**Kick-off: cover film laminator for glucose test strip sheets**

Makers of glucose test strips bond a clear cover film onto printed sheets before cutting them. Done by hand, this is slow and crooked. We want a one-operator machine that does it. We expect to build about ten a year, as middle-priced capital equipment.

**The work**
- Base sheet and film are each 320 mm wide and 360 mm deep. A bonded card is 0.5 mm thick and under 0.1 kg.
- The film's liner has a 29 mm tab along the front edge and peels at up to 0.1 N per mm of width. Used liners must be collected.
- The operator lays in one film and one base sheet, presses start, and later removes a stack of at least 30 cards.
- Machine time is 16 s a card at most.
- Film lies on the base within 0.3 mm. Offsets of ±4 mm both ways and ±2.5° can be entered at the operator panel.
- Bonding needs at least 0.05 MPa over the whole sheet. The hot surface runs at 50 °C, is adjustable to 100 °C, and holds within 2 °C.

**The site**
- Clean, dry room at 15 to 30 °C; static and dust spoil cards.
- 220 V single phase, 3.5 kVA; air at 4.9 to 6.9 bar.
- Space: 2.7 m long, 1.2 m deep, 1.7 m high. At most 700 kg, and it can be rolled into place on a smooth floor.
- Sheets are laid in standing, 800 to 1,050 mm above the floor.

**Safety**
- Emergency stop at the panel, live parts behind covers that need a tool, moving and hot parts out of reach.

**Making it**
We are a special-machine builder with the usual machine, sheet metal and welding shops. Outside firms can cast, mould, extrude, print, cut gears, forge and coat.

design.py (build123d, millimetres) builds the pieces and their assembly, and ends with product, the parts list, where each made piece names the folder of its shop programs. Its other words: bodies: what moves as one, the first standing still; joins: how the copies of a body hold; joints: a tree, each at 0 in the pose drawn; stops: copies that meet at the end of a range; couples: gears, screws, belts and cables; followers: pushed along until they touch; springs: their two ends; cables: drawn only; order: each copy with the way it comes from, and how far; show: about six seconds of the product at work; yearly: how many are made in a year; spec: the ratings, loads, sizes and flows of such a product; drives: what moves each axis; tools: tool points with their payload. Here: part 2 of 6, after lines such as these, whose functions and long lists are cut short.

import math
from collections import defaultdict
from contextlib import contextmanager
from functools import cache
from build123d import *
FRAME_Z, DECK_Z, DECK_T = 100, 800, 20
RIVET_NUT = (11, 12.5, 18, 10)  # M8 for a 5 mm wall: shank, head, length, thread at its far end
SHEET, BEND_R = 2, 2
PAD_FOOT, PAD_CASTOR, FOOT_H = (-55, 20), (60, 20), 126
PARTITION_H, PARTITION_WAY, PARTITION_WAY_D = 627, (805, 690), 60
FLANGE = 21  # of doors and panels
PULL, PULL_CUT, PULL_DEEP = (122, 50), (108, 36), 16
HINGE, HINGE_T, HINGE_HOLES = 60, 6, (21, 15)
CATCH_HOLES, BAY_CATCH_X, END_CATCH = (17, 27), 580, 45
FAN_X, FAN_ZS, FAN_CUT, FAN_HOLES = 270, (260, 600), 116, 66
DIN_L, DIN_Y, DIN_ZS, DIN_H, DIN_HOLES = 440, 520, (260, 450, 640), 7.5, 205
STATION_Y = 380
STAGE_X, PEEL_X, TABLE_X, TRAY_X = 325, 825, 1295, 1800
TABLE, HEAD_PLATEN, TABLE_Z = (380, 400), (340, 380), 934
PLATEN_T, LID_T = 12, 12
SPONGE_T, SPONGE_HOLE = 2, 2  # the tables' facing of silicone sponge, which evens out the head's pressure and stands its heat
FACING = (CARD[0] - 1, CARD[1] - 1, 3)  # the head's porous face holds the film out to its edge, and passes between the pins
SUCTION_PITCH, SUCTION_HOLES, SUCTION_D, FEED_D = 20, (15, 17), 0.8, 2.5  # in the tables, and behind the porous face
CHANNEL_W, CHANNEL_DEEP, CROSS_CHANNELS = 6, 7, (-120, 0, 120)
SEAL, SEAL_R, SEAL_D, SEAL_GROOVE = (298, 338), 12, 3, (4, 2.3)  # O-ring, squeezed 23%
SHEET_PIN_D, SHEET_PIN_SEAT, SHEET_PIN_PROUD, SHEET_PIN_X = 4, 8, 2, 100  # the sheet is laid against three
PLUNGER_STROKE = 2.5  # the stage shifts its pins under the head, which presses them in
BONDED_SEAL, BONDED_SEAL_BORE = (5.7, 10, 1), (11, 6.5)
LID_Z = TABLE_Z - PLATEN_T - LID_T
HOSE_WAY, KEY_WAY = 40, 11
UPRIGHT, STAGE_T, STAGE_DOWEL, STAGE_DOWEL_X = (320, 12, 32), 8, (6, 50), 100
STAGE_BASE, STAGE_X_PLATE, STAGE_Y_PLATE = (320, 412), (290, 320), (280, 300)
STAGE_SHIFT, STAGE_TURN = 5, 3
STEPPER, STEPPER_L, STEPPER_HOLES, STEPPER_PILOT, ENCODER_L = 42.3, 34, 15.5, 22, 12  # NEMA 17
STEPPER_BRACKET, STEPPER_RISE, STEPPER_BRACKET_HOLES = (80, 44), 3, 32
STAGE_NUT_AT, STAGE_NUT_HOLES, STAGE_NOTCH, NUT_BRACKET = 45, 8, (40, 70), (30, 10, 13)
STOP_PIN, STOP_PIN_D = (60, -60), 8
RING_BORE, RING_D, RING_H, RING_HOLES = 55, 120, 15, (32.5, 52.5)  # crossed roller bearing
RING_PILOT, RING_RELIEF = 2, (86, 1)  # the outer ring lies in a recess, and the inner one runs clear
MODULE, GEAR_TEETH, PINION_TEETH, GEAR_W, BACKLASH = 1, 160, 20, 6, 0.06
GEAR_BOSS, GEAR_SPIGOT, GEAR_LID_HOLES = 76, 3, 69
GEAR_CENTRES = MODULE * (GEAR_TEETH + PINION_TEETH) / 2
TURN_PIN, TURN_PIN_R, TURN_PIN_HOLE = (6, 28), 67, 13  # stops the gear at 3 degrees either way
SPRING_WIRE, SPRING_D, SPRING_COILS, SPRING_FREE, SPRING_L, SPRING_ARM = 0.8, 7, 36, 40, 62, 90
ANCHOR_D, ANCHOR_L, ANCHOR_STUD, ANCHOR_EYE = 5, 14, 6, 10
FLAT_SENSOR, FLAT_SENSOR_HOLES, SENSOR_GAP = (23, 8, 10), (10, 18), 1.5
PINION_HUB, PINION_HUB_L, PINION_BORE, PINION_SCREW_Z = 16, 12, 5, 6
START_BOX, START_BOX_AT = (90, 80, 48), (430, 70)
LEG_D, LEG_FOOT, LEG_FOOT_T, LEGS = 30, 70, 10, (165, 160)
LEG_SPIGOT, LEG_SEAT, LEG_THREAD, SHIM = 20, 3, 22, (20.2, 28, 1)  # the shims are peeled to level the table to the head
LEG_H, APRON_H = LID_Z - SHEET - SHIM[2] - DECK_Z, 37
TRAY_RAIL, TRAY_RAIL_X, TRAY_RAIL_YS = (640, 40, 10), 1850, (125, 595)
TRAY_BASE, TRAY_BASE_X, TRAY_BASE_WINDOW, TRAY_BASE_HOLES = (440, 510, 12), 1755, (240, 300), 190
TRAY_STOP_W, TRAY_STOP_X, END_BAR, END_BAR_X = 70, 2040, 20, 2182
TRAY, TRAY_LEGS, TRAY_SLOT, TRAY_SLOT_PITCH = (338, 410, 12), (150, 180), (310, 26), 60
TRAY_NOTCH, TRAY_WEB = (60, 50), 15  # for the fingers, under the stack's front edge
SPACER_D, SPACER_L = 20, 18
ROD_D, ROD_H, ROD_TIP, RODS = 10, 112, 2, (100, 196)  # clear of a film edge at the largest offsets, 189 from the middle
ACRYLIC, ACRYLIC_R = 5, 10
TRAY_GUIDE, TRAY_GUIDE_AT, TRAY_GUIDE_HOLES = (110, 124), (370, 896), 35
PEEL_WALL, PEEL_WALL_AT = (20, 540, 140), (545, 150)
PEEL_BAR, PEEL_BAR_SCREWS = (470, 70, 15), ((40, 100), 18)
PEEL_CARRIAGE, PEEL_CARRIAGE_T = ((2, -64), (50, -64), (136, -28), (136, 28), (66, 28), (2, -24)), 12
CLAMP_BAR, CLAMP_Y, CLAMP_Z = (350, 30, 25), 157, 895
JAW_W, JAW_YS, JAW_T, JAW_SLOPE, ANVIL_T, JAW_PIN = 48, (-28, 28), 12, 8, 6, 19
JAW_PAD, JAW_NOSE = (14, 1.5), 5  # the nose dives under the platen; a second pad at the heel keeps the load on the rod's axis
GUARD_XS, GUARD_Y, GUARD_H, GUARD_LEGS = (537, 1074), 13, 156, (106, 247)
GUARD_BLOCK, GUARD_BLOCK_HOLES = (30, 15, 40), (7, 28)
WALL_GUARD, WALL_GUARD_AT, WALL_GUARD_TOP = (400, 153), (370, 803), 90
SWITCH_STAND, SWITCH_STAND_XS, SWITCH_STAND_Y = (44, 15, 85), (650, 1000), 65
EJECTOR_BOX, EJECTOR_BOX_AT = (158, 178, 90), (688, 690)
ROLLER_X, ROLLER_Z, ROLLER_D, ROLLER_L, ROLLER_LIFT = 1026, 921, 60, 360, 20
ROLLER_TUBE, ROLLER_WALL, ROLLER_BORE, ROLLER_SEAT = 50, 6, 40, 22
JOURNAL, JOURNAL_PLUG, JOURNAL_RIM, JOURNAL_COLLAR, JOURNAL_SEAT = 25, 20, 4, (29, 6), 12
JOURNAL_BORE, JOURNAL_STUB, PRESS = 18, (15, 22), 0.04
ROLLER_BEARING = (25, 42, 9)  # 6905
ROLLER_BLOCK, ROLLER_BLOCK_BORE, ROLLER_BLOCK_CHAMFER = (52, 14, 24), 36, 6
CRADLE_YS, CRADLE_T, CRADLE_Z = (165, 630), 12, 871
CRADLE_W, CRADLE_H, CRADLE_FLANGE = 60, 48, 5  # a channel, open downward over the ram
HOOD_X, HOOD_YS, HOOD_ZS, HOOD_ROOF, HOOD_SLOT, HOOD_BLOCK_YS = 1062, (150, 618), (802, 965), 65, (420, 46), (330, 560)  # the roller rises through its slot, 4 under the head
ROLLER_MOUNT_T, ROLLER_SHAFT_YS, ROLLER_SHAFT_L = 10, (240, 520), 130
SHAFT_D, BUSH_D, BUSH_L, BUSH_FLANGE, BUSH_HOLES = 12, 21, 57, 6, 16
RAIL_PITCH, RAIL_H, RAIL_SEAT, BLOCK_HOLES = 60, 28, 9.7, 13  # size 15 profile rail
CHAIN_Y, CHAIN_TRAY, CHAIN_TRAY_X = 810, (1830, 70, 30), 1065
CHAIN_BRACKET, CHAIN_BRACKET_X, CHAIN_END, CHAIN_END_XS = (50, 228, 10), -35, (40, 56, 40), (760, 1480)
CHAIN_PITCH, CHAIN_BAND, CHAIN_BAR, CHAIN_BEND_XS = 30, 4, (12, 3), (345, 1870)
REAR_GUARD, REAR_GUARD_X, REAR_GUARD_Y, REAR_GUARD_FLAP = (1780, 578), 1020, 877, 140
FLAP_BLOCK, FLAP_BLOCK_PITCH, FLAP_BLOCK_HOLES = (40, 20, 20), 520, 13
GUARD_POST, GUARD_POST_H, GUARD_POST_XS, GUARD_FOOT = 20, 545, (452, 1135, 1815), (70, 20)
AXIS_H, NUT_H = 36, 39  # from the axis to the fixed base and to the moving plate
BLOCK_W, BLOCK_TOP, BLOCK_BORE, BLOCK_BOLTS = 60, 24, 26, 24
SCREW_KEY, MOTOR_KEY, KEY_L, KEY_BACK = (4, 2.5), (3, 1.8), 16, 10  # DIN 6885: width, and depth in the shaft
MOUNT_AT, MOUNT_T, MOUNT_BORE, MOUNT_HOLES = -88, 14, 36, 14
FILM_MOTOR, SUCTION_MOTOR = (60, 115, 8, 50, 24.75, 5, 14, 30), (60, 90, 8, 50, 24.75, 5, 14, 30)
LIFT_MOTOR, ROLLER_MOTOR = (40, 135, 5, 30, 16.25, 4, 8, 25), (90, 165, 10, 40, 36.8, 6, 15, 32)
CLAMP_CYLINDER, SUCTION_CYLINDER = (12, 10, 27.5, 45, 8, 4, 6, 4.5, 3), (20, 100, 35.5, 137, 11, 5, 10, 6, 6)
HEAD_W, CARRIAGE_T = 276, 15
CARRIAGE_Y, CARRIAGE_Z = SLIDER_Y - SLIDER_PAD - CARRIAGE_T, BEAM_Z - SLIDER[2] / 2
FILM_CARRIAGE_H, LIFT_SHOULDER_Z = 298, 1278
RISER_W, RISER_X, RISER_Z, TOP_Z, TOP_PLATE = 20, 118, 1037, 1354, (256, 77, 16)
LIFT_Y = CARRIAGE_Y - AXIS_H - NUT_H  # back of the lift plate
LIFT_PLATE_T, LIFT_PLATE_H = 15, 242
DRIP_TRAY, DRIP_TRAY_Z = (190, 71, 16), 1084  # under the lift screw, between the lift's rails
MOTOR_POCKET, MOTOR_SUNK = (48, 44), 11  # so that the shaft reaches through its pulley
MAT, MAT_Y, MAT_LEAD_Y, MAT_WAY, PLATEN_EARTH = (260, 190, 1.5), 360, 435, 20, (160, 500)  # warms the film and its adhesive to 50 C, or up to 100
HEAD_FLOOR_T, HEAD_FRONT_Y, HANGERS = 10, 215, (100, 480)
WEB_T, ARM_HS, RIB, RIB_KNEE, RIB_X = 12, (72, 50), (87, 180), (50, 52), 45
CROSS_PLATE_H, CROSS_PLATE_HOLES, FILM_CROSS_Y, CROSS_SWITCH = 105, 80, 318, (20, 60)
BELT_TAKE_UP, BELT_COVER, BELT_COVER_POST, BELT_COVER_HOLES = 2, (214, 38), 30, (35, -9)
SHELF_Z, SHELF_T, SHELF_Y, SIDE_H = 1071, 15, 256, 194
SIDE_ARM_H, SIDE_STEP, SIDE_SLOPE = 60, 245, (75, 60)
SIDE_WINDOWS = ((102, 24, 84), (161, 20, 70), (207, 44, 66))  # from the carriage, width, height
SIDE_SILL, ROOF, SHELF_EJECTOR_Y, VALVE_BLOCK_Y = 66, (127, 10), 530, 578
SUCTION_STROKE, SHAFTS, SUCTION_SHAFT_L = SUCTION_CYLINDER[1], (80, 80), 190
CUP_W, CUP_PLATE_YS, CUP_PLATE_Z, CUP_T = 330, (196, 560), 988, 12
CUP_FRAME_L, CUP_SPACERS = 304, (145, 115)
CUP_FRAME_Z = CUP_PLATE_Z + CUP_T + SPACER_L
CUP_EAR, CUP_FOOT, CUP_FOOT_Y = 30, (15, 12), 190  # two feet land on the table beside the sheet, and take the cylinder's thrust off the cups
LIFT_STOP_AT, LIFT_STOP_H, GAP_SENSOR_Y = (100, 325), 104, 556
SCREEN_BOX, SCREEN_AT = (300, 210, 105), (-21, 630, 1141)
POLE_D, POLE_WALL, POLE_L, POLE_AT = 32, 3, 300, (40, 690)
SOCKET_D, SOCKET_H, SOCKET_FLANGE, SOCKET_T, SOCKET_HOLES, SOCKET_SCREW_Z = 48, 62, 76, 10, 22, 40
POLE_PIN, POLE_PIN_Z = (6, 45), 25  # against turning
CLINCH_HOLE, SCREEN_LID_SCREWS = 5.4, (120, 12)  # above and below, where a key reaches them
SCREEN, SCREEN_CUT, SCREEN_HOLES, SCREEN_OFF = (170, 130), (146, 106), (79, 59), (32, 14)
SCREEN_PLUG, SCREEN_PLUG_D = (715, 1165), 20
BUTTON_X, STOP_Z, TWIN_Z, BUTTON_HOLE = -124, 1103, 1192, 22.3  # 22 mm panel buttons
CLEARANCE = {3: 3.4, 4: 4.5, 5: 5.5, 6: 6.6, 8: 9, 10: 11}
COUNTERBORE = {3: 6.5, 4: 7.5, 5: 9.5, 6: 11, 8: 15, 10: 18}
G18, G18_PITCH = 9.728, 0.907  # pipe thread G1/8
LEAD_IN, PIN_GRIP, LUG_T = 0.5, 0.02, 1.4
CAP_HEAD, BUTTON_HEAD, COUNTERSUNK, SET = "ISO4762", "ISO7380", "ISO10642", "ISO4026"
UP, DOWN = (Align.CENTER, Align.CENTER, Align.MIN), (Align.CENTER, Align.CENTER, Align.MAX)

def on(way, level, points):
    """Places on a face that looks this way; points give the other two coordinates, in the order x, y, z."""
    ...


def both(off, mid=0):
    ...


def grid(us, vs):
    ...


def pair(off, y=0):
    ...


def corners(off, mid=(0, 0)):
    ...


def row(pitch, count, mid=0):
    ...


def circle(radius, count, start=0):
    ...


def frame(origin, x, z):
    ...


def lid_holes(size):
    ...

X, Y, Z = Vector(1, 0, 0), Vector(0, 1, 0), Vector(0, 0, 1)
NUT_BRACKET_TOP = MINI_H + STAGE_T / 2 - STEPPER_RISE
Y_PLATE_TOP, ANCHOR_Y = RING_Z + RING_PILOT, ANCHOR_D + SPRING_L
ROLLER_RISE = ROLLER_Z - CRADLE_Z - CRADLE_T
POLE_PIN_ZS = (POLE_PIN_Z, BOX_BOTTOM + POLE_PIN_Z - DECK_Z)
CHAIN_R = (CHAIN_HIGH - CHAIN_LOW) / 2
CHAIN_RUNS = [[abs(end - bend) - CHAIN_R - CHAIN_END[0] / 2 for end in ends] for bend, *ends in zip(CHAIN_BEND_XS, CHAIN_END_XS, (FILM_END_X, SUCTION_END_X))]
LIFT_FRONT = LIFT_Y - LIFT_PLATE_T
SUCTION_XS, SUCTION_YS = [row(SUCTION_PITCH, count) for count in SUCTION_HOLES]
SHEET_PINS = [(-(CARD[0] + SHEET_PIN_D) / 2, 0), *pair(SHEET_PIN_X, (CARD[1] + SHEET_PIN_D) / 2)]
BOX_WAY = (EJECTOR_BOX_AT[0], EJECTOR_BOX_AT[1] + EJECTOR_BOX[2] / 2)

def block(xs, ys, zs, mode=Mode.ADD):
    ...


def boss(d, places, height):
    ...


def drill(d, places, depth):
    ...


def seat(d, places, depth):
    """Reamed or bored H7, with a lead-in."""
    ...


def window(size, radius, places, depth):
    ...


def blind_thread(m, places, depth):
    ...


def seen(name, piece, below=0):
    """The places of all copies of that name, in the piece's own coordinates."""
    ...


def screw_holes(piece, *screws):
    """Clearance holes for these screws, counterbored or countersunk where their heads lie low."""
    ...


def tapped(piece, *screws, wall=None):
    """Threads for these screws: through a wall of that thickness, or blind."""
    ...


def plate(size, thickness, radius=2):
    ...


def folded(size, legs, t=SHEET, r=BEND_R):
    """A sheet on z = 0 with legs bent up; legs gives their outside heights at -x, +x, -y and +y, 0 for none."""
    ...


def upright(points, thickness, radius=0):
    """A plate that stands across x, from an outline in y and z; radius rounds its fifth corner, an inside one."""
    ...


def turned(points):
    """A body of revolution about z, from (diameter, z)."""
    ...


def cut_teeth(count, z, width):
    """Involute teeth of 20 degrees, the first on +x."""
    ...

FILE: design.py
@cache
def make_motor_mount():
    with BuildPart() as mount:
        block(both(BLOCK_W / 2), (-AXIS_H, BLOCK_W / 2), (0, MOUNT_T))
        seat(FILM_MOTOR[3], on("-Z", 0, [(0, 0)]), 3.5)  # pilot of a 60 mm servo flange
        drill(MOUNT_BORE, [Pos(0, 0, MOUNT_T)], MOUNT_T)
        tapped("Motor mount", "Servo screw", wall=MOUNT_T)
        tapped("Motor mount", "Mount screw")
    return mount.part


@cache
def make_chain_tray():
    with BuildPart() as tray:
        folded(CHAIN_TRAY, (0, 0, CHAIN_TRAY[2], CHAIN_TRAY[2]))
        screw_holes("Chain tray", "Chain tray screw", "Chain end bolt")
    return tray.part


@cache
def make_chain_bracket():
    with BuildPart() as bracket:
        plate(CHAIN_BRACKET, CHAIN_BRACKET[2])
        screw_holes("Chain bracket", "Chain bracket screw")
        tapped("Chain bracket", "Chain end screw", wall=CHAIN_BRACKET[2])
    return bracket.part


@cache
def make_guard_foot():
    with BuildPart() as foot:
        plate((GUARD_FOOT[0], GUARD_POST), GUARD_FOOT[1])
        screw_holes("Guard foot", "Guard foot screw", "Guard post screw")
    return foot.part


@cache
def make_guard_post():
    with BuildPart() as post:
        Box(GUARD_POST, GUARD_POST, GUARD_POST_H, align=UP)
        tapped("Guard post", "Guard post screw")
        tapped("Guard post", "Rear guard screw", wall=GUARD_POST)
    return post.part


@cache
def make_rear_guard():
    with BuildPart() as guard:
        plate(REAR_GUARD, ACRYLIC)
        screw_holes("Rear guard", "Rear guard screw", "Flap screw")
    return guard.part


@cache
def make_guard_flap():
    with BuildPart() as flap:
        plate((REAR_GUARD[0], REAR_GUARD_FLAP), ACRYLIC)
        screw_holes("Guard flap", "Flap screw")
    return flap.part


@cache
def make_flap_block():
    with BuildPart() as corner:
        Box(*FLAP_BLOCK, align=DOWN)
        tapped("Flap block", "Flap screw")
    return corner.part


# ---------------------------------------------------------------- film head


@cache
def make_film_carriage():
    with BuildPart() as carriage:
        block(both(HEAD_W / 2), (0, CARRIAGE_T), (0, FILM_CARRIAGE_H))
        screw_holes("Film carriage", "Riser screw")
        tapped("Film carriage", "Carriage screw", "Block bolt", "Drip tray screw", wall=CARRIAGE_T)
    return carriage.part


@cache
def make_riser():
    with BuildPart() as riser:
        block(both(RISER_W / 2), (LIFT_Y + RAIL_H - CARRIAGE_Y, 0), (0, TOP_Z - RISER_Z))
        tapped("Riser", "Riser screw", "Lift rail screw", "Top plate screw", "Switch screw")
    return riser.part


@cache
def make_top_plate():
    with BuildPart() as top:
        plate(TOP_PLATE, TOP_PLATE[2], 3)
        motor = Pos(seen("Lift servo", "Top plate")[0].position)  # a 40 mm servo flange, which slides to tension the belt
        window(MOTOR_POCKET, 3, [motor * Pos(0, 0, MOTOR_SUNK)], MOTOR_SUNK)
        window((LIFT_MOTOR[3] + 2 * BELT_TAKE_UP, LIFT_MOTOR[3] + 0.2), LIFT_MOTOR[3] / 2, [motor], TOP_PLATE[2])
        window((5 + 2 * BELT_TAKE_UP, 5), 2.4, [Pos(p.position) for p in seen("Lift servo screw", "Top plate", LIFT_MOTOR[2])], TOP_PLATE[2])
        screw_holes("Top plate", "Top plate screw", "Film ejector screw")
        blind_thread(5, seen("Air union", "Top plate"), 8)
        blind_thread(4, seen("Cover post", "Top plate"), 8)
        tapped("Top plate", "Earth stud")
    return top.part


@cache
def make_belt_cover():
    """One of two halves, which meet round the screw."""
    high = BELT_COVER_POST + SHEET
    with BuildPart() as cover:
        folded(BELT_COVER, (high - 7, high - 7, high - 0.5, 0))
        window((18, 24), 4, [Pos(0, BELT_COVER[1] / 2, SHEET)], SHEET)
        drill(CLEARANCE[4], on("+Z", SHEET, pair(*BELT_COVER_HOLES)), SHEET)
    return cover.part


@cache
def make_lift_plate():
    with BuildPart() as lift:
        block(both(HEAD_W / 2), (-LIFT_PLATE_T, 0), (0, LIFT_PLATE_H))
        screw_holes("Lift plate", "Lift block screw", "Lift nut screw", "Rib screw")
        tapped("Lift plate", "Floor screw")
    return lift.part


@cache
def make_drip_tray():
    with BuildPart() as tray:
        folded(DRIP_TRAY[:2], [DRIP_TRAY[2]] * 4)
        screw_holes("Drip tray", "Drip tray screw")
    return tray.part


@cache
def make_head_floor():
    with BuildPart() as floor:
        block(both(HEAD_W / 2), (HEAD_FRONT_Y - STATION_Y, LIFT_Y - STATION_Y), (0, HEAD_FLOOR_T))
        drill(HOSE_WAY, [Pos(0, 0, HEAD_FLOOR_T)], HEAD_FLOOR_T)
        drill(MAT_WAY, [Pos(0, MAT_LEAD_Y - STATION_Y, HEAD_FLOOR_T)], HEAD_FLOOR_T)
        screw_holes("Head floor", "Floor screw", "Hanger screw")
        drill(10, seen("Micrometer head", "Head floor"), HEAD_FLOOR_T)  # M10
    return floor.part


@cache
def make_head_arm():
    reach = HEAD_FRONT_Y - LIFT_FRONT
    with BuildPart() as arm:
        upright([(0, 0), (0, ARM_HS[0]), (FILM_CROSS_Y - LIFT_FRONT, ARM_HS[0]), (reach, ARM_HS[1]), (reach, 0)], WEB_T)
        tapped("Head arm", "Floor screw")
    return arm.part


@cache
def make_head_rib():
    with BuildPart() as rib:
        upright([(0, 0), (0, RIB[1]), (RIB_KNEE[0] - RIB[0], RIB[1]), (-RIB[0], RIB[1] - RIB_KNEE[1]), (-RIB[0], 0)], WEB_T)
        tapped("Head rib", "Floor screw", "Rib screw")
    return rib.part


@cache
def make_cross_plate():
    with BuildPart() as cross:
        block(both(HEAD_W / 2 - WEB_T - 0.5), (0, WEB_T), (0, CROSS_PLATE_H))
        tapped("Cross plate", "Floor screw")
        tapped("Cross plate", "Switch screw", wall=WEB_T)
    return cross.part


@cache
def make_spacer():
    with BuildPart() as spacer:
        Cylinder(SPACER_D / 2, SPACER_L, align=UP)
        chamfer(spacer.edges().filter_by(GeomType.CIRCLE), LEAD_IN)
        drill(CLEARANCE[6], [Pos(0, 0, SPACER_L)], SPACER_L)
    return spacer.part


def platen(size, hole):
    """The suction face lies on z = 0; channels in the back join its holes to the port."""
    xs, ys = SUCTION_XS, SUCTION_YS
    plate(size, PLATEN_T, 3)
    with BuildSketch(Plane.XY.offset(PLATEN_T)) as channels:
        with Locations(*grid(xs, [0])):
            SlotCenterToCenter(2 * ys[-1], CHANNEL_W, rotation=90)
        with Locations(*grid([0], CROSS_CHANNELS)):
            Rectangle(2 * xs[-1], CHANNEL_W)
    extrude(channels.sketch, amount=-CHANNEL_DEEP, mode=Mode.SUBTRACT)
    drill(hole, on("-Z", 0, grid(xs, ys)), PLATEN_T - CHANNEL_DEEP)


def seal_groove(where):
    """Always in the lower of the two plates, so that the ring lies in it."""
    with BuildSketch(Plane(where)) as groove:
        for side, mode in ((1, Mode.ADD), (-1, Mode.SUBTRACT)):
            RectangleRounded(*[c + side * SEAL_GROOVE[0] for c in SEAL], SEAL_R + side * SEAL_GROOVE[0] / 2, mode=mode)
    extrude(groove.sketch, amount=-SEAL_GROOVE[1], mode=Mode.SUBTRACT)


@cache
def make_table_platen():
    with BuildPart() as face:
        platen(TABLE, SUCTION_D)
        screw_holes("Film table", "Lid screw")
        seat(SHEET_PIN_SEAT - PIN_GRIP, on("-Z", 0, [(x, -y) for x, y in SHEET_PINS]), PLATEN_T)
    return face.part


@cache
def make_table_facing():
    with BuildPart() as facing:
        plate(TABLE, SPONGE_T, 3)
        drill(SPONGE_HOLE, on("+Z", SPONGE_T, grid(SUCTION_XS, SUCTION_YS)), SPONGE_T)
        drill(CLEARANCE[SHEET_PIN_D], on("+Z", SPONGE_T, SHEET_PINS), SPONGE_T)
        drill(COUNTERBORE[4], on("+Z", SPONGE_T, lid_holes(TABLE)), SPONGE_T)
    return facing.part


@cache
def make_head_platen():
    with BuildPart() as face:
        platen(HEAD_PLATEN, FEED_D)
        seal_groove(Pos(0, 0, PLATEN_T))
        tapped("Head platen", "Lid screw")
    return face.part


def lid(size):
    plate(size, LID_T, 3)
    drill(G18, [Pos(0, 0, LID_T)], LID_T)


@cache
def make_head_lid():
    with BuildPart() as cover:
        lid(HEAD_PLATEN)
        screw_holes("Head lid", "Lid screw")
        tapped("Head lid", "Hanger screw")  # blind, since they lie inside the seal
        tapped("Head lid", "Earth stud", wall=LID_T)
    return cover.part


@cache
def make_stage_lid():
    with BuildPart() as cover:
        lid(TABLE)
        seal_groove(Rot(180, 0, 0))
        tapped("Stage lid", "Lid screw")
        screw_holes("Stage lid", "Stage lid screw")
        drill(BONDED_SEAL_BORE[0], on("-Z", 0, circle(GEAR_LID_HOLES, 4, 45)), BONDED_SEAL_BORE[1])
        blind_thread(4, on("+Z", LID_T, pair(SPRING_ARM)), ANCHOR_STUD + 1.5)
    return cover.part


@cache
def make_table_lid():
    with BuildPart() as cover:
        lid(TABLE)
        seal_groove(Rot(180, 0, 0))
        tapped("Table lid", "Lid screw")
        screw_holes("Table lid", "Table lid screw")
        seat(LEG_SPIGOT, on("+Z", LID_T, corners(LEGS)), LEG_SEAT)
    return cover.part


# ---------------------------------------------------------------- suction head


@cache
def make_suction_carriage():
    with BuildPart() as carriage:
        block(both(HEAD_W / 2), (0, CARRIAGE_T), (0, SHELF_Z + SIDE_H - CARRIAGE_Z))
        screw_holes("Suction carriage", "Side plate screw")
        tapped("Suction carriage", "Carriage screw", wall=CARRIAGE_T)
    return carriage.part


@cache
def make_side_plate():
    reach = SHELF_Y - CARRIAGE_Y
    with BuildPart() as side:
        upright([(0, 0), (0, SIDE_H), (SIDE_SLOPE[0] - SIDE_STEP, SIDE_H), (-SIDE_STEP, SIDE_H - SIDE_SLOPE[1]), (-SIDE_STEP, SIDE_ARM_H), (reach, SIDE_ARM_H), (reach, 0)], WEB_T, 10)
        for at, wide, high in SIDE_WINDOWS:
            window((high, wide), 7, on("+X", WEB_T / 2, [(-at, SIDE_SILL + high / 2)]), WEB_T)
        screw_holes("Side plate", "Shelf screw")
        tapped("Side plate", "Side plate screw", "Roof screw")
    return side.part


@cache
def make_shelf():
    with BuildPart() as shelf:
        block(both(HEAD_W / 2 - WEB_T), (SHELF_Y - STATION_Y, CARRIAGE_Y - STATION_Y), (0, SHELF_T))
        drill(21, [Pos(0, 0, SHELF_T)], SHELF_T)
        seat(BUSH_D, on("-Z", 0, corners(SHAFTS)), SHELF_T)
        screw_holes("Shelf", "Suction cylinder screw", "Shelf plate screw", "Shelf ejector screw")
        tapped("Shelf", "Shelf bush screw", wall=SHELF_T)
        tapped("Shelf", "Shelf screw")
        drill(10, seen("Lift stop", "Shelf"), SHELF_T)  # M10
    return shelf.part


@cache
def make_roof():
    with BuildPart() as roof:
        plate((HEAD_W, ROOF[0]), ROOF[1])
        screw_holes("Roof", "Roof screw")
        tapped("Roof", "Roof junction screw", "Flat sensor screw", wall=ROOF[1])
    return roof.part


@cache
def make_cup_frame():
    with BuildPart() as carrier:
        plate((CUP_W, CUP_FRAME_L), CUP_T, 5)
        window((40, 170), 12, on("+Z", CUP_T, pair(130)), CUP_T)
        window((100, 70), 12, on("+Z", CUP_T, grid([0], both(80))), CUP_T)
        screw_holes("Cup frame", "Shaft screw", "Joint screw", "Cup plate screw")
        tapped("Cup frame", "Cup manifold screw", wall=CUP_T)
    return carrier.part


@cache
def make_cup_plate():
    with BuildPart() as holder:
        with BuildSketch() as outline:
            RectangleRounded(CUP_W, CUP_PLATE_YS[1] - CUP_PLATE_YS[0], 5)
            with Locations((0, STATION_Y - sum(CUP_PLATE_YS) / 2)):
                RectangleRounded(CUP_EAR, TABLE[1], 5)
            fillet([v for v in outline.vertices() if abs(v.X) < CUP_EAR and abs(v.Y) < (CUP_PLATE_YS[1] - CUP_PLATE_YS[0]) / 2 + 1], 7)
        extrude(amount=CUP_T)
        window((240, 270), 20, [Pos(0, 0, CUP_T)], CUP_T)
        drill(10, seen("Cup stem", "Cup plate"), CUP_T)  # M10
        drill(4, seen("Cup foot", "Cup plate"), CUP_T)  # M4
        tapped("Cup plate", "Cup plate screw", wall=CUP_T)
    return holder.part


# ---------------------------------------------------------------- stage, bonding table and tray


@cache
def make_stage_upright():
    with BuildPart() as bar:
        Box(*UPRIGHT, align=UP)
        screw_holes("Stage upright", "Stage screw")
        seat(STAGE_DOWEL[0], on("+Z", UPRIGHT[2], pair(STAGE_DOWEL_X)), UPRIGHT[2])
    return bar.part


@cache
def make_stage_base():
    with BuildPart() as base:
        plate(STAGE_BASE, STAGE_T)
        window((2 * STAGE_NOTCH[1], STAGE_NOTCH[0]), 7, [Pos(-STAGE_BASE[0] / 2, 0, STAGE_T)], STAGE_T)
        window((STOP_PIN_D + 2 * STAGE_SHIFT, STOP_PIN_D + 2), STOP_PIN_D / 2, [Pos(*STOP_PIN, STAGE_T)], STAGE_T)
        window((64, 64), 7, [Pos(0, GEAR_CENTRES, STAGE_T)], STAGE_T)  # for the turning motor's encoder
        drill(HOSE_WAY, [Pos(0, 0, STAGE_T)], STAGE_T)
        screw_holes("Stage base", "Stage screw")
        seat(STAGE_DOWEL[0], seen("Stage dowel", "Stage base", -STAGE_DOWEL[1]), STAGE_T)
        tapped("Stage base", "Stage rail screw", "Flat sensor screw", wall=STAGE_T)
        tapped("Stage base", "Stepper bracket screw")
    return base.part


@cache
def make_stage_x_plate():
    with BuildPart() as layer:
        plate(STAGE_X_PLATE, STAGE_T)
        window((STAGE_NOTCH[0], 2 * STAGE_NOTCH[1]), 7, [Pos(0, -STAGE_X_PLATE[1] / 2, STAGE_T)], STAGE_T)
        window((STOP_PIN_D + 2, STOP_PIN_D + 2 * STAGE_SHIFT), STOP_PIN_D / 2, [Pos(-STOP_PIN[0], STOP_PIN[1], STAGE_T)], STAGE_T)
        window((54, 64), 7, [Pos(0, GEAR_CENTRES, STAGE_T)], STAGE_T)  # the turning motor hangs through
        drill(HOSE_WAY, [Pos(0, 0, STAGE_T)], STAGE_T)
        seat(STOP_PIN_D - PIN_GRIP, [Pos(*STOP_PIN, STAGE_T)], STAGE_T)
        screw_holes("Stage X plate", "X block screw", "X nut bracket screw")
        drill(3, [p for p in seen("Stage rail screw", "Stage X plate", SCREWS["Stage rail screw"][3]) if p.position.Z > 0], STAGE_T)  # M3
        tapped("Stage X plate", "Stepper bracket screw")
        tapped("Stage X plate", "Flat sensor screw", wall=STAGE_T)
    return layer.part


@cache
def make_stage_y_plate():
    thick = STAGE_T + RING_PILOT
    with BuildPart() as layer:
        plate(STAGE_Y_PLATE, thick)
        seat(RING_D + 0.05, [Pos(0, 0, thick)], RING_PILOT)
        drill(RING_RELIEF[0], [Pos(0, 0, STAGE_T)], RING_RELIEF[1])
        drill(HOSE_WAY, [Pos(0, 0, thick)], thick)
        seat(STOP_PIN_D - PIN_GRIP, [Pos(-STOP_PIN[0], STOP_PIN[1], thick)], thick)
        seat(TURN_PIN[0] - PIN_GRIP, [Pos(0, -TURN_PIN_R, thick)], thick)
        seat(STEPPER_PILOT + 0.1, [Pos(0, GEAR_CENTRES, thick)], thick)
        drill(4, [Pos(-SPRING_ARM, ANCHOR_Y, thick)], thick)  # M4
        screw_holes("Stage Y plate", "Y block screw", "Y nut bracket screw", "Turn motor screw")
        tapped("Stage Y plate", "Ring screw", "Flat sensor screw", wall=thick)
    return layer.part


@cache
def make_stepper_bracket():
    with BuildPart() as bracket:
        plate(STEPPER_BRACKET, STAGE_T)
        seat(STEPPER_PILOT + 0.1, on("-Z", 0, [(0, 0)]), STAGE_T)
        screw_holes("Stepper bracket", "Stepper screw", "Stepper bracket screw")
    return bracket.part


@cache
def make_nut_bracket():
    with BuildPart() as bracket:
        block(both(NUT_BRACKET[0] / 2), (-NUT_BRACKET[2], NUT_BRACKET_TOP), (0, NUT_BRACKET[1]))
        seat(10.4, on("-Z", 0, [(0, 0)]), NUT_BRACKET[1])
        tapped("Nut bracket", "Stage nut screw", wall=NUT_BRACKET[1])
        tapped("Nut bracket", "X nut bracket screw")
    return bracket.part


def gear_profile():
    tip, top, spigot = MODULE * (GEAR_TEETH + 2), 1 + GEAR_W, RING_BORE - 0.03
    return [(HOSE_WAY, -GEAR_SPIGOT), (spigot - 2 * LEAD_IN, -GEAR_SPIGOT), (spigot, LEAD_IN - GEAR_SPIGOT), (spigot, 0), (GEAR_BOSS, 0), (GEAR_BOSS, 1), (tip, 1), (tip, top), (HOSE_WAY, top)]


@cache
def make_stage_gear():
    with BuildPart() as gear:
        turned(gear_profile())
        screw_holes("Stage gear", "Gear screw")
        tapped("Stage gear", "Stage lid screw", wall=GEAR_W)
        drill(TURN_PIN_HOLE, [Pos(0, -TURN_PIN_R, 1 + GEAR_W)], GEAR_W)
        cut_teeth(GEAR_TEETH, 1, GEAR_W)
    return gear.part


def pinion_profile():
    tip, top = MODULE * (PINION_TEETH + 2), PINION_HUB_L + GEAR_W
    return [(PINION_BORE, 0), (PINION_HUB - 2 * LEAD_IN, 0), (PINION_HUB, LEAD_IN), (PINION_HUB, PINION_HUB_L), (tip, PINION_HUB_L), (tip, top), (PINION_BORE, top)]


@cache
def make_stage_pinion():
    with BuildPart() as pinion:
        turned(pinion_profile())
        drill(3, on("+X", PINION_HUB / 2, [(0, PINION_SCREW_Z)]), PINION_HUB / 2)  # M3
        cut_teeth(PINION_TEETH, PINION_HUB_L, GEAR_W)
    return pinion.part


@cache
def make_start_box():
    with BuildPart() as box:
        plate(START_BOX, START_BOX[2], 3)
        window((54, 60), 10, on("-Z", 0, [(0, 0)]), START_BOX[2] - 4)
        drill(BUTTON_HOLE, [Pos(0, 0, START_BOX[2])], 4)
        tapped("Start box", "Start box screw")
    return box.part


def leg_profile():
    spigot, low, top = LEG_SPIGOT - 0.08, 0.5 - LEG_SEAT, LID_Z - DECK_Z + LEG_SEAT - 0.5
    points = [(0, low), (spigot - 2 * LEAD_IN, low), (spigot, low + LEAD_IN), (spigot, 0), (LEG_FOOT, 0), (LEG_FOOT, LEG_FOOT_T - 1), (LEG_FOOT - 2, LEG_FOOT_T), (LEG_D, LEG_FOOT_T)]
    return points + [(LEG_D, LEG_H - LEAD_IN), (LEG_D - 2 * LEAD_IN, LEG_H), (spigot, LEG_H), (spigot, top - LEAD_IN), (spigot - 2 * LEAD_IN, top), (0, top)]


@cache
def make_table_leg():
    profile = leg_profile()
    with BuildPart() as leg:
        turned(profile)
        blind_thread(8, on("-Z", profile[0][1], [(0, 0)]) + [Pos(0, 0, profile[-1][1])], LEG_THREAD)
    return leg.part


@cache
def make_apron():
    with BuildPart() as apron:
        folded(TABLE, [APRON_H] * 4)
        drill(HOSE_WAY, [Pos(0, 0, SHEET)], SHEET)
        drill(LEG_SPIGOT + 0.5, on("+Z", SHEET, corners(LEGS)), SHEET)
    return apron.part


@cache
def make_tray_rail():
    with BuildPart() as rail:
        Box(*TRAY_RAIL, align=UP)
        screw_holes("Tray rail", "Tray rail screw")
        tapped("Tray rail", "Tray base screw", wall=TRAY_RAIL[2])
    return rail.part


@cache
def make_tray_base():
    with BuildPart() as base:
        plate(TRAY_BASE, TRAY_BASE[2], 5)
        window(TRAY_BASE_WINDOW, 20, [Pos(TRAY_X - TRAY_BASE_X, 0, TRAY_BASE[2])], TRAY_BASE[2])
        window((30, 7), 3.4, seen("Tray base screw", "Tray base")[:4], TRAY_BASE[2])  # slots to set the tray
        tapped("Tray base", "Tray screw", wall=TRAY_BASE[2])
    return base.part


@cache
def make_tray_stop():
    with BuildPart() as bar:
        plate((TRAY_STOP_W, TRAY_BASE[1]), TRAY_BASE[2], 3)
        screw_holes("Tray stop", "Tray base screw")
    return bar.part


@cache
def make_end_bar():
    with BuildPart() as bar:
        Box(END_BAR, TRAY_BASE[1], END_BAR, align=UP)
        screw_holes("End bar", "End bar screw")
    return bar.part


@cache
def make_tray():
    with BuildPart() as tray:
        plate(TRAY, TRAY[2], 3)
        window(TRAY_SLOT[::-1], 12, on("+Z", TRAY[2], pair(TRAY_SLOT_PITCH) + pair(2 * TRAY_SLOT_PITCH)), TRAY[2])
        window((TRAY_SLOT[1], TRAY_SLOT[0] - TRAY_WEB), 12, [Pos(0, TRAY_WEB / 2, TRAY[2])], TRAY[2])
        window((TRAY_NOTCH[0], 2 * TRAY_NOTCH[1]), 12, [Pos(0, -TRAY[1] / 2, TRAY[2])], TRAY[2])
        screw_holes("Tray", "Tray screw", "Rod screw")
        tapped("Tray", "Tray guide screw")
    return tray.part


@cache
def make_tray_rod():
    with BuildPart() as rod:
        Cylinder(ROD_D / 2, ROD_H, align=UP)
        chamfer(rod.edges().sort_by(Axis.Z)[-1], ROD_TIP)
        tapped("Tray rod", "Rod screw")
    return rod.part


@cache
def make_tray_guide():
    with BuildPart() as guide:
        plate(TRAY_GUIDE, ACRYLIC, 4)
        screw_holes("Tray guide", "Tray guide screw")
    return guide.part


# ---------------------------------------------------------------- peel station and roller


@cache
def make_peel_wall():
    with BuildPart() as wall:
        Box(*PEEL_WALL, align=Align.MIN)
        screw_holes("Peel wall", "Peel bar screw")
        tapped("Peel wall", "Wall guard screw", wall=PEEL_WALL[0])
        tapped("Peel wall", "Peel wall screw")
    return wall.part


@cache
def make_peel_bar():
    with BuildPart() as bar:
        Box(*PEEL_BAR, align=(Align.MIN, Align.CENTER, Align.MIN))
        tapped("Peel bar", "Peel bar screw", "Peel slide screw", wall=PEEL_BAR[2])
    return bar.part


@cache
def make_peel_carriage():
    with BuildPart() as carriage:
        with BuildSketch():
            Polygon(*PEEL_CARRIAGE, align=None)
        extrude(amount=PEEL_CARRIAGE_T)
        screw_holes("Peel carriage", "Peel carriage screw", "Clamp bar screw")
    return carriage.part


@cache
def make_clamp_bar():
    with BuildPart() as bar:
        Box(*CLAMP_BAR, align=(Align.MIN, Align.CENTER, Align.MAX))
        screw_holes("Clamp bar", "Clamp screw")
        tapped("Clamp bar", "Clamp bar screw")
    return bar.part


@cache
def make_anvil():
    with BuildPart() as anvil:
        block(both(JAW_W / 2), JAW_YS, (0, ANVIL_T))
        drill(CLAMP_CYLINDER[6] + 1, [Pos(0, 0, ANVIL_T)], ANVIL_T)
        seat(4.1, [Pos(JAW_PIN, 0, ANVIL_T)], ANVIL_T)
        screw_holes("Anvil", "Anvil screw")
    return anvil.part


@cache
def make_jaw():
    front, back = JAW_YS
    with BuildPart() as jaw:
        upright([(front, 0), (back, 0), (back, JAW_NOSE), (back - JAW_PAD[0], JAW_T), (front + 2 * JAW_SLOPE, JAW_T), (front, JAW_T - JAW_SLOPE)], JAW_W)
        seat(4 - PIN_GRIP, [Pos(JAW_PIN, 0, JAW_T)], JAW_T)
        screw_holes("Jaw", "Jaw screw")
    return jaw.part


@cache
def make_jaw_pad():
    with BuildPart() as pad:
        plate((JAW_W, JAW_PAD[0]), JAW_PAD[1], 1)
    return pad.part


@cache
def make_guard_block():
    with BuildPart() as holder:
        Box(*GUARD_BLOCK, align=(Align.CENTER, Align.MIN, Align.MIN))
        screw_holes("Guard block", "Guard block screw")
        tapped("Guard block", "Hood screw", wall=GUARD_BLOCK[1])
    return holder.part


@cache
def make_centre_guard():
    with BuildPart() as guard:
        folded((GUARD_XS[1] - GUARD_XS[0], GUARD_H), (GUARD_LEGS[1], GUARD_LEGS[0], 0, 0), ACRYLIC, ACRYLIC)
        screw_holes("Centre guard", "Centre guard screw")
    return guard.part


@cache
def make_wall_guard():
    with BuildPart() as guard:
        folded(WALL_GUARD, (0, 0, 0, WALL_GUARD_TOP), ACRYLIC, ACRYLIC_R)
        screw_holes("Wall guard", "Wall guard screw")
    return guard.part


@cache
def make_switch_stand():
    with BuildPart() as stand:
        Box(*SWITCH_STAND, align=(Align.CENTER, Align.MIN, Align.MIN))
        tapped("Switch stand", "Switch screw", wall=SWITCH_STAND[1])
        tapped("Switch stand", "Stand screw")
    return stand.part


@cache
def make_ejector_box():
    with BuildPart() as box:
        folded(EJECTOR_BOX, [EJECTOR_BOX[2]] * 4)
        drill(HOSE_WAY, on("-Y", -EJECTOR_BOX[1] / 2, [(0, EJECTOR_BOX[2] / 2)]), SHEET)
        drill(HOSE_WAY + 10, on("-Z", 0, [(0, BOX_WAY[1] - EJECTOR_BOX_AT[1])]), SHEET)  # round the deck's grommet
        screw_holes("Ejector box", "Box ejector screw")
    return box.part


@cache
def make_cradle():
    ys = [y - STATION_Y for y in CRADLE_YS]
    with BuildPart() as cradle:
        block(both(CRADLE_W / 2), ys, (CRADLE_T - CRADLE_H, CRADLE_T))
        block(both(CRADLE_W / 2 - CRADLE_FLANGE), ys, (CRADLE_T - CRADLE_H, 0), Mode.SUBTRACT)
        screw_holes("Cradle", "Cradle rod screw", "Cradle shaft screw", "Roller block screw")
        tapped("Cradle", "Roller mount screw")
        drill(12, seen("Roller sensor", "Cradle"), CRADLE_T)  # M12 x 1
    return cradle.part


@cache
def make_roller_hood():
    """Wall and roof between the roller and the bonding table."""
    high = HOOD_ZS[1] - HOOD_ZS[0]
    with BuildPart() as hood:
        folded((HOOD_YS[1] - HOOD_YS[0], high), (0, 0, 0, HOOD_ROOF))
        window(HOOD_SLOT, 2, on("+Y", high / 2, [(sum(HOOD_YS) / 2 - STATION_Y, HOOD_X - ROLLER_X)]), SHEET)
        screw_holes("Roller hood", "Hood screw")
    return hood.part

@cache
def make_roller_block():
    with BuildPart() as body:
        block(both(ROLLER_BLOCK[0] / 2), (-ROLLER_RISE, ROLLER_BLOCK[2]), (0, ROLLER_BLOCK[1]))
        chamfer(body.edges().filter_by(Axis.Z).group_by(Axis.Y)[-1], ROLLER_BLOCK_CHAMFER)
        seat(ROLLER_BEARING[1], on("-Z", 0, [(0, 0)]), ROLLER_BEARING[2] + LEAD_IN)  # room for the warm roller to grow
        drill(ROLLER_BLOCK_BORE, [Pos(0, 0, ROLLER_BLOCK[1])], ROLLER_BLOCK[1])
        tapped("Roller block", "Roller block screw")
        tapped("Roller block", "Heater screw", wall=ROLLER_BLOCK[1])
    return body.part


@cache
def make_roller_mount():
    half = ROLLER_MOTOR[0] / 2
    with BuildPart() as mount:
        block(both(half), (CRADLE_Z - 3 - ROLLER_Z, half), (0, ROLLER_MOUNT_T))
        seat(ROLLER_MOTOR[3], on("-Z", 0, [(0, 0)]), ROLLER_MOUNT_T)
        screw_holes("Roller mount", "Roller mount screw")
        tapped("Roller mount", "Roller motor screw", "Earth stud", wall=ROLLER_MOUNT_T)
    return mount.part


@cache
def make_roller_tube():
    with BuildPart() as tube:
        Cylinder(ROLLER_TUBE / 2, ROLLER_L, align=DOWN)
        drill(ROLLER_TUBE - 2 * ROLLER_WALL, [Pos()], ROLLER_L)
        seat(ROLLER_BORE, [Pos(), *on("-Z", -ROLLER_L, [(0, 0)])], ROLLER_SEAT)
    return tube.part


@cache
def make_roller_sleeve():
    with BuildPart() as sleeve:
        Cylinder(ROLLER_D / 2, ROLLER_L, align=DOWN)
        drill(ROLLER_TUBE, [Pos()], ROLLER_L)
    return sleeve.part


def journal_profile(driven):
    plug, collar = ROLLER_BORE + PRESS, JOURNAL_RIM + JOURNAL_COLLAR[1]
    end, bore = collar + JOURNAL_SEAT, 0 if driven else JOURNAL_BORE
    points = [(bore, -JOURNAL_PLUG), (plug - 1, -JOURNAL_PLUG), (plug, 1.5 - JOURNAL_PLUG), (plug, 0), (ROLLER_TUBE - 1, 0), (ROLLER_TUBE - 1, JOURNAL_RIM), (JOURNAL_COLLAR[0], JOURNAL_RIM)]
    points += [(JOURNAL_COLLAR[0], collar), (JOURNAL, collar), (JOURNAL, end - LEAD_IN), (JOURNAL - 2 * LEAD_IN, end)]
    if not driven:
        return points + [(bore, end)]
    stub, tip = JOURNAL_STUB[0], end + JOURNAL_STUB[1]
    return points + [(stub, end), (stub, tip - LEAD_IN), (stub - 2 * LEAD_IN, tip), (0, tip)]


@cache
def make_heater_journal():
    with BuildPart() as journal:
        turned(journal_profile(False))
    return journal.part


@cache
def make_drive_journal():
    with BuildPart() as journal:
        turned(journal_profile(True))
    return journal.part


# ---------------------------------------------------------------- screen


def socket_profile():
    bore = POLE_D + 0.2
    return [(bore, 0), (SOCKET_FLANGE, 0), (SOCKET_FLANGE, SOCKET_T), (SOCKET_D, SOCKET_T), (SOCKET_D, SOCKET_H - 2), (SOCKET_D - 4, SOCKET_H), (bore + 2 * LEAD_IN, SOCKET_H), (bore, SOCKET_H - LEAD_IN)]


@cache
def make_pole_socket():
    with BuildPart() as socket:
        turned(socket_profile())
        screw_holes("Pole socket", "Socket screw")
        drill(8, on("-Y", -SOCKET_D / 2, [(0, SOCKET_SCREW_Z)]), SOCKET_D / 2)  # M8
        drill(POLE_PIN[0], on("-Y", -SOCKET_D / 2, [(0, POLE_PIN_Z)]), SOCKET_D)
    return socket.part


@cache
def make_pole():
    with BuildPart() as pole:
        Cylinder(POLE_D / 2, POLE_L, align=UP)
        drill(POLE_D - 2 * POLE_WALL, [Pos(0, 0, POLE_L)], POLE_L)
        drill(POLE_PIN[0], on("-Y", -POLE_D / 2, grid([0], POLE_PIN_ZS)), POLE_D)
    return pole.part


@cache
def make_screen_box():
    with BuildPart() as box:
        folded(SCREEN_BOX, [SCREEN_BOX[2]] * 4)
        drill(POLE_D + 1, [seen("Pole socket", "Screen box")[1]], SHEET)
        drill(20.3, seen("Gland", "Screen box"), SHEET)
        drill(SCREEN_PLUG_D, seen("Hole plug", "Screen box"), SHEET)
        screw_holes("Screen box", "Screen lid screw", "Socket bolt")
    return box.part


@cache
def make_screen_lid():
    with BuildPart() as front:
        folded((SCREEN_BOX[0] - 2 * SHEET - 1, SCREEN_BOX[1] - 2 * SHEET), (0, 0, FLANGE, FLANGE))
        window(SCREEN_CUT, 2, seen("Touch screen", "Screen lid"), SHEET)
        drill(BUTTON_HOLE, seen("Stop plate", "Screen lid") + seen("Twin button", "Screen lid"), SHEET)
        screw_holes("Screen lid", "Touch screen screw")
        drill(CLINCH_HOLE, seen("Clinch nut", "Screen lid"), SHEET)
    return front.part


# ---------------------------------------------------------------- bought parts


def hexagon(flats, z, height, mode=Mode.ADD):
    with BuildSketch(Plane.XY.offset(z)) as outline:
        RegularPolygon(flats / 2, 6, major_radius=False)
    extrude(outline.sketch, amount=height, mode=mode)


@cache
def make_screw(name):
    return standard_screw(*SCREWS[name][:3])


@cache
def standard_screw(kind, m, length):
    key = {3: 2.5, 4: 3, 5: 4, 6: 5, 8: 6, 10: 8}[m]
    shank = [(0, -length), (0.78 * m, -length), (m, 0.11 * m - length)]
    with BuildPart() as screw:
        if kind == CAP_HEAD:
            head = {3: 5.5, 4: 7, 5: 8.5, 6: 10, 8: 13, 10: 16}[m]
            turned(shank + [(m, 0), (head, 0), (head, 0.9 * m), (head - 0.18 * m, m), (0, m)])
            hexagon(key, 0.45 * m, m, Mode.SUBTRACT)
        elif kind == BUTTON_HEAD:
            head = 10.5 if m == 6 else 1.9 * m
            turned(shank + [(m, 0), (head, 0), (head, 0.08 * m), (0.85 * head, 0.28 * m), (0.42 * head, 0.55 * m), (0, 0.55 * m)])
            hexagon(0.6 * m, 0.2 * m, m, Mode.SUBTRACT)
        elif kind == COUNTERSUNK:
            turned(shank + [(m, -0.62 * m), (2.24 * m, 0), (0, 0)])
            hexagon(0.6 * m, -0.44 * m, m, Mode.SUBTRACT)
        else:
            turned(shank + [(m, 0), (0, 0)])
            hexagon(0.5 * m, -0.4 * length, length, Mode.SUBTRACT)
    return screw.part


@cache
def make_nut(m, flats, height):
    with BuildPart() as nut:
        hexagon(flats, 0, height)
        drill(m, [Pos(0, 0, height)], height)
    return nut.part


@cache
def make_dowel(d, length):
    with BuildPart() as pin:
        Cylinder(d / 2, length, align=UP)
        chamfer(pin.edges().filter_by(GeomType.CIRCLE), d / 10)
    return pin.part


@cache
def make_ring(bore, d, height):
    with BuildPart() as ring:
        turned([(bore, 0), (d, 0), (d, height), (bore, height)])
    return ring.part


@cache
def make_seal():
    with BuildPart() as ring:
        with BuildSketch(Plane.XY.offset(SEAL_D / 2 - SEAL_GROOVE[1]), mode=Mode.PRIVATE) as outline:
            RectangleRounded(*SEAL, SEAL_R)
        path = outline.sketch.wire()
        with BuildSketch(Plane(path @ 0, z_dir=path % 0)):
            Circle(SEAL_D / 2)
        sweep(path=path)
    return ring.part


@cache
def make_head_facing():
    with BuildPart() as facing:
        plate(FACING, FACING[2], 1)
    return facing.part


@cache
def make_heater_mat():
    with BuildPart() as mat:
        plate(MAT, MAT[2], 5)
        block(both(12), both(12, MAT_LEAD_Y - MAT_Y), (0, 6))  # leads, thermocouple and cut-out
        drill(24, [Pos(0, STATION_Y - MAT_Y, MAT[2])], MAT[2])
    return mat.part


@cache
def make_sheet_pin():
    """Its foot stands on the lid."""
    top = SPONGE_T + SHEET_PIN_PROUD
    with BuildPart() as pin:
        turned([(0, -PLATEN_T), (SHEET_PIN_SEAT - 1, -PLATEN_T), (SHEET_PIN_SEAT, 0.5 - PLATEN_T), (SHEET_PIN_SEAT, 0), (SHEET_PIN_D, 0), (SHEET_PIN_D, top - 0.4), (SHEET_PIN_D - 0.8, top), (0, top)])
    return pin.part


@cache
def make_pin_sleeve():
    """The spring under the plunger is not drawn"""
    with BuildPart() as sleeve:
        turned([(0, -PLATEN_T), (SHEET_PIN_SEAT - 1, -PLATEN_T), (SHEET_PIN_SEAT, 0.5 - PLATEN_T), (SHEET_PIN_SEAT, 0), (SHEET_PIN_D + 0.03, 0), (SHEET_PIN_D + 0.03, -5), (6.03, -5), (6.03, -8 - PLUNGER_STROKE), (0, -8 - PLUNGER_STROKE)])
    return sleeve.part


@cache
def make_pin_plunger():
    top = SPONGE_T + SHEET_PIN_PROUD
    with BuildPart() as plunger:
        turned([(0, -8), (6, -8), (6, -5), (SHEET_PIN_D, -5), (SHEET_PIN_D, top - 0.4), (SHEET_PIN_D - 0.8, top), (0, top)])
    return plunger.part


@cache
def make_levelling_set():
    with BuildPart() as spacer:
        turned([(6.6, 0), (SPACER_D, 0), (SPACER_D, 3), (15, 4), (SPACER_D, 5), (SPACER_D, 10), (16, 10), (16, 13), (SPACER_D, 13), (SPACER_D, SPACER_L), (6.6, SPACER_L)])
    return spacer.part


@cache
def make_key(wide):
    """Lies along x, with its underside on z = 0."""
    with BuildPart() as key:
        with BuildSketch():
            SlotOverall(KEY_L, wide)
        extrude(amount=wide)
    return key.part


@cache
def make_spring_anchor():
    with BuildPart() as post:
        turned([(0, -ANCHOR_STUD), (4, -ANCHOR_STUD), (4, 0), (ANCHOR_D, 0), (ANCHOR_D, ANCHOR_L), (0, ANCHOR_L)])
        hexagon(7, 0, 3)
        drill(2, on("+X", ANCHOR_D / 2, [(0, ANCHOR_EYE)]), ANCHOR_D)
    return post.part


@cache
def make_turn_spring():
    with BuildPart() as spring:
        Cylinder(SPRING_D / 2, SPRING_L, align=UP)
        drill(SPRING_D - 2 * SPRING_WIRE, [Pos(0, 0, SPRING_L)], SPRING_L)
    return spring.part


@cache
def make_flat_sensor():
    """Its face lies on x = 0."""
    with BuildPart() as sensor:
        Box(*FLAT_SENSOR, align=(Align.MIN, Align.CENTER, Align.MIN))
        drill(CLEARANCE[3], on("+Z", FLAT_SENSOR[2], grid(FLAT_SENSOR_HOLES, [0])), FLAT_SENSOR[2])
    return sensor.part


@cache
def make_buffer(size, m, stud):
    d, high = size
    with BuildPart() as buffer:
        turned([(0, -stud), (m, -stud), (m, 0), (d, 0), (d, 2), (d - 3, high), (0, high)])
    return buffer.part


@cache
def make_lift_stop():
    tip = CUP_FRAME_Z + CUP_T - SHELF_Z - SHELF_T
    with BuildPart() as stop:
        turned([(0, tip), (8, tip), (8, -SHELF_T - 10), (10, -SHELF_T - 10), (10, 0), (14, 0), (14, 62), (24, 62), (24, 72), (10, 72), (10, LIFT_STOP_H), (0, LIFT_STOP_H)])
        hexagon(17, 0, 6)
    return stop.part


@cache
def make_hole_plug():
    d, barb = SCREEN_PLUG_D, -SHEET - 0.05
    with BuildPart() as plug:
        turned([(0, 0), (d - 3, 0), (d - 3, -8), (d - 1, -8), (d + 0.8, barb), (d - 0.2, barb), (d - 0.2, 0), (d + 4, 0), (d + 4, 2), (d - 4, 5), (0, 6)])
    return plug.part


@cache
def make_chain(k, side):
    """The lower (-1) or upper (1) run of a chain along +x, with half of its bend about z; the links of a run are drawn as one"""
    run, half, wide = CHAIN_RUNS[k][side > 0], CHAIN_END[2] / 2, CHAIN_END[1]
    with BuildLine() as path:
        Line((run, side * CHAIN_R), (0, side * CHAIN_R))
        TangentArc((0, side * CHAIN_R), (-CHAIN_R, 0), tangent=(-1, 0))
    line = path.wire()
    links = round(line.length / CHAIN_PITCH)
    joints = [frame(line @ (n / links), line % (n / links), Z) for n in range(1, links)]
    with BuildPart() as chain:
        for wall, band, mode in ((0, 0, Mode.ADD), (CHAIN_BAR[1], CHAIN_BAND, Mode.SUBTRACT)):
            with BuildSketch() as outline:
                Circle(CHAIN_R + half - wall)
                Circle(CHAIN_R - half + wall, mode=Mode.SUBTRACT)
                with Locations((-CHAIN_R, side * (CHAIN_R + 0.1))):
                    Rectangle(2 * CHAIN_R, 2 * CHAIN_R, mode=Mode.INTERSECT)
                with Locations((run / 2, side * CHAIN_R)):
                    Rectangle(run, 2 * (half - wall))
            extrude(outline.sketch, amount=wide / 2 - band, both=True, mode=mode)
        with Locations(*joints):
            Box(CHAIN_PITCH - CHAIN_BAR[0], 3 * half, wide - 2 * CHAIN_BAND, mode=Mode.SUBTRACT)  # between the cross bars
            with Locations((0, -half), (0, half)):
                Box(7, 7, wide, rotation=(0, 0, 45), mode=Mode.SUBTRACT)
    return chain.part


@cache
def make_rivet_nut():
    shank, head, length, thread = RIVET_NUT
    with BuildPart() as nut:  # without the bulge that setting raises behind the wall
        turned([(9, 0), (head, 0), (shank, (shank - head) / 2), (shank, -length), (8, -length), (8, thread - length), (9, thread - length)])
    return nut.part


@cache
def make_clinch_nut():
    with BuildPart() as nut:
        turned([(4, -1.9), (CLINCH_HOLE, -1.9), (CLINCH_HOLE, 0), (7.9, 0), (7.9, 2), (4, 2)])
    return nut.part


@cache
def make_levelling_foot():
    with BuildPart() as foot:
        turned([(0, 0), (80, 0), (80, 5), (36, 14), (30, 19), (12, 19), (12, 26), (16, 26), (16, FOOT_H - 1), (14, FOOT_H), (0, FOOT_H)])
        hexagon(24, 26, 9)
    return foot.part


@cache
def make_castor_fork():
    with BuildPart() as fork:
        turned([(0, -22), (56, -22), (56, -8), (24, -8), (24, 0), (12, 0), (12, 18), (0, 18)])
        block((-40, 10), both(21), (-78, -22))
        block((-40, 10), both(17), (-78, -26), Mode.SUBTRACT)
        boss(10, on("+Y", -23, [(-22, -65)]), 46)
    return fork.part


@cache
def make_castor_wheel():
    with BuildPart() as wheel:
        boss(70, on("+Y", -16.8, [(-22, -65)]), 33.6)
        fillet(wheel.edges().filter_by(GeomType.CIRCLE), 4)
        drill(10.1, on("+Y", 17, [(-22, -65)]), 34)
    return wheel.part


@cache
def make_pull():
    w, h = PULL_CUT[0] - 0.4, PULL_CUT[1] - 0.4
    with BuildPart() as pull:
        plate(PULL, 2.5, 4)
        with BuildSketch():
            RectangleRounded(w, h, 2)
        extrude(amount=-PULL_DEEP)
        with BuildSketch(Plane.YZ):  # barbs that snap behind the sheet
            for side in (-1, 1):
                Polygon((side * h / 2, -SHEET - 0.05), (side * (h / 2 + 0.7), -SHEET - 0.05), (side * h / 2, -SHEET - 4), align=None)
        extrude(amount=10, both=True)
        block(both(w / 2 - 1.5), both(h / 2 - 1.5), (1.5 - PULL_DEEP, 0), Mode.SUBTRACT)
        block(both(w / 2 - 4), (1.5 - h / 2, h / 2 - 10), (0, 2.5), Mode.SUBTRACT)
    return pull.part


@cache
def make_pull_pocket():
    with BuildPart() as pocket:
        block(both(PULL_CUT[0] / 2 - 1.7), both(PULL_CUT[1] / 2 - 1.7), (1.5 - PULL_DEEP, 0))
        block(both(PULL_CUT[0] / 2 - 2.5), both(PULL_CUT[1] / 2 - 2.5), (2.3 - PULL_DEEP, 0), Mode.SUBTRACT)
    return pocket.part


@cache
def make_hinge_leaf(side):
    """side: -1 is the frame's leaf, with the pin, and 1 the door's."""
    knuckles = [(-HINGE / 2, -HINGE / 4), (HINGE / 4, HINGE / 2)] if side < 0 else [both(HINGE / 4 - 0.2)]
    with BuildPart() as leaf:
        block(sorted((side * (HINGE_T + 0.5), side * HINGE / 2)), both(HINGE / 2), (0, HINGE_T))
        for ys in knuckles:
            block(sorted((0, side * (HINGE_T + 1))), ys, (0, HINGE_T))
            boss(2 * HINGE_T - 0.2, on("+Y", ys[0], [(0, HINGE_T)]), ys[1] - ys[0])
        if side < 0:
            boss(5, on("+Y", -HINGE / 2, [(0, HINGE_T)]), HINGE)
        else:
            drill(5.1, on("+Y", HINGE / 2, [(0, HINGE_T)]), HINGE)
        with Locations(*on("+Z", HINGE_T, grid([side * HINGE_HOLES[0]], both(HINGE_HOLES[1])))):
            CounterSinkHole(2.75, 5.6, counter_sink_angle=90)
    return leaf.part


@cache
def make_catch():
    with BuildPart() as catch:
        block(both(23), (FLANGE, 38), (0, 3))
        block(both(12), (FLANGE, 38), (0, 28))
        block(both(12), (0, FLANGE), (14, 28))
        drill(4.5, on("+Z", 3, grid(both(CATCH_HOLES[0]), [CATCH_HOLES[1]])), 3)
    return catch.part


@cache
def make_door_switch():
    """It reaches over the door's flange, and sees the sheet behind it."""
    with BuildPart() as case:
        block(both(23), (FLANGE, 38), (0, 3))
        block(both(11), (FLANGE, 38), (0, 32))
        block(both(11), (SENSOR_GAP, FLANGE), (12, 32))
        drill(4.5, on("+Z", 3, grid(both(CATCH_HOLES[0]), [CATCH_HOLES[1]])), 3)
    return case.part


@cache
def make_filter(depth):
    with BuildPart() as housing:
        plate((150, 150), 8, 5)
        block(both(FAN_CUT / 2 - 2), both(FAN_CUT / 2 - 2), (-depth, 0))
        window((110, 6), 2, on("+Z", 8, grid([0], row(12, 9))), 8 + depth)
        drill(4.5, on("+Z", 8, corners((FAN_HOLES, FAN_HOLES))), 8)
    return housing.part


@cache
def make_gland():
    with BuildPart() as gland:
        turned([(0, -10), (20, -10), (20, 0), (22, 0), (22, 20), (17, 27), (0, 27)])
        hexagon(24, 0, 5)
        hexagon(24, 10, 9)
        drill(12, [Pos(0, 0, 27)], 37)
    return gland.part


@cache
def make_grommet():
    d = PARTITION_WAY_D
    with BuildPart() as grommet:
        turned([(d - 5, -2), (d + 6, -2), (d + 6, 0), (d, 0), (d, SHEET), (d + 6, SHEET), (d + 6, SHEET + 2), (d - 5, SHEET + 2)])
    return grommet.part


@cache
def make_deck_grommet(d):
    barb = -DECK_T - 0.05
    with BuildPart() as grommet:
        turned([(d - 5, barb - 4), (d - 1, barb - 4), (d + 0.8, barb), (d - 0.2, barb), (d - 0.2, 0), (d + 8, 0), (d + 8, 2), (d - 3, 3), (d - 5, 1)])
    return grommet.part


@cache
def make_earth_lug():
    with BuildPart() as lug:
        Cylinder(4.75, 0.8, align=UP)
        block((-9, 0), both(2), (0, 0.8))
        boss(5.5, on("-X", -8, [(0, 2.75)]), 10)
        drill(5.3, [Pos(0, 0, 0.8)], 0.8)
    return lug.part


@cache
def make_standoff(m, length, stud):
    with BuildPart() as spacer:
        hexagon(2 * m, 0, length)
        Cylinder(m / 2, stud, align=DOWN)
        drill(m, [Pos(0, 0, length)], 12)
    return spacer.part


@cache
def make_mounting_rail():  # top hat rail 35 x 7.5, EN 60715
    with BuildPart() as rail:
        block(both(DIN_L / 2), both(13.5), (0, DIN_H))
        block(both(DIN_L / 2), both(17.5), (DIN_H - 1, DIN_H))
        block(both(DIN_L / 2), both(12.5), (1, DIN_H), Mode.SUBTRACT)
        drill(5.5, on("+Z", 1, pair(DIN_HOLES)), 1)
    return rail.part


@cache
def make_rail_unit(wide, high, deep):
    """A case that clips on a top hat rail, with a step of screw terminals above and below."""
    with BuildPart() as case:
        block(both(wide / 2), both(high / 2), (-4, 0.6 * deep))
        block(both(wide / 2), both(high / 2 - 12), (0, deep))
        block(both(wide / 2), both(17.55), (-1.05, 0), Mode.SUBTRACT)
        block(both(wide / 2), both(17), (-4, 0), Mode.SUBTRACT)
        with Locations(*on("+Z", 0.6 * deep, grid(row(10, int(wide // 10)), both(high / 2 - 6)))):
            Box(5, 5, 3, align=DOWN, mode=Mode.SUBTRACT)
    return case.part
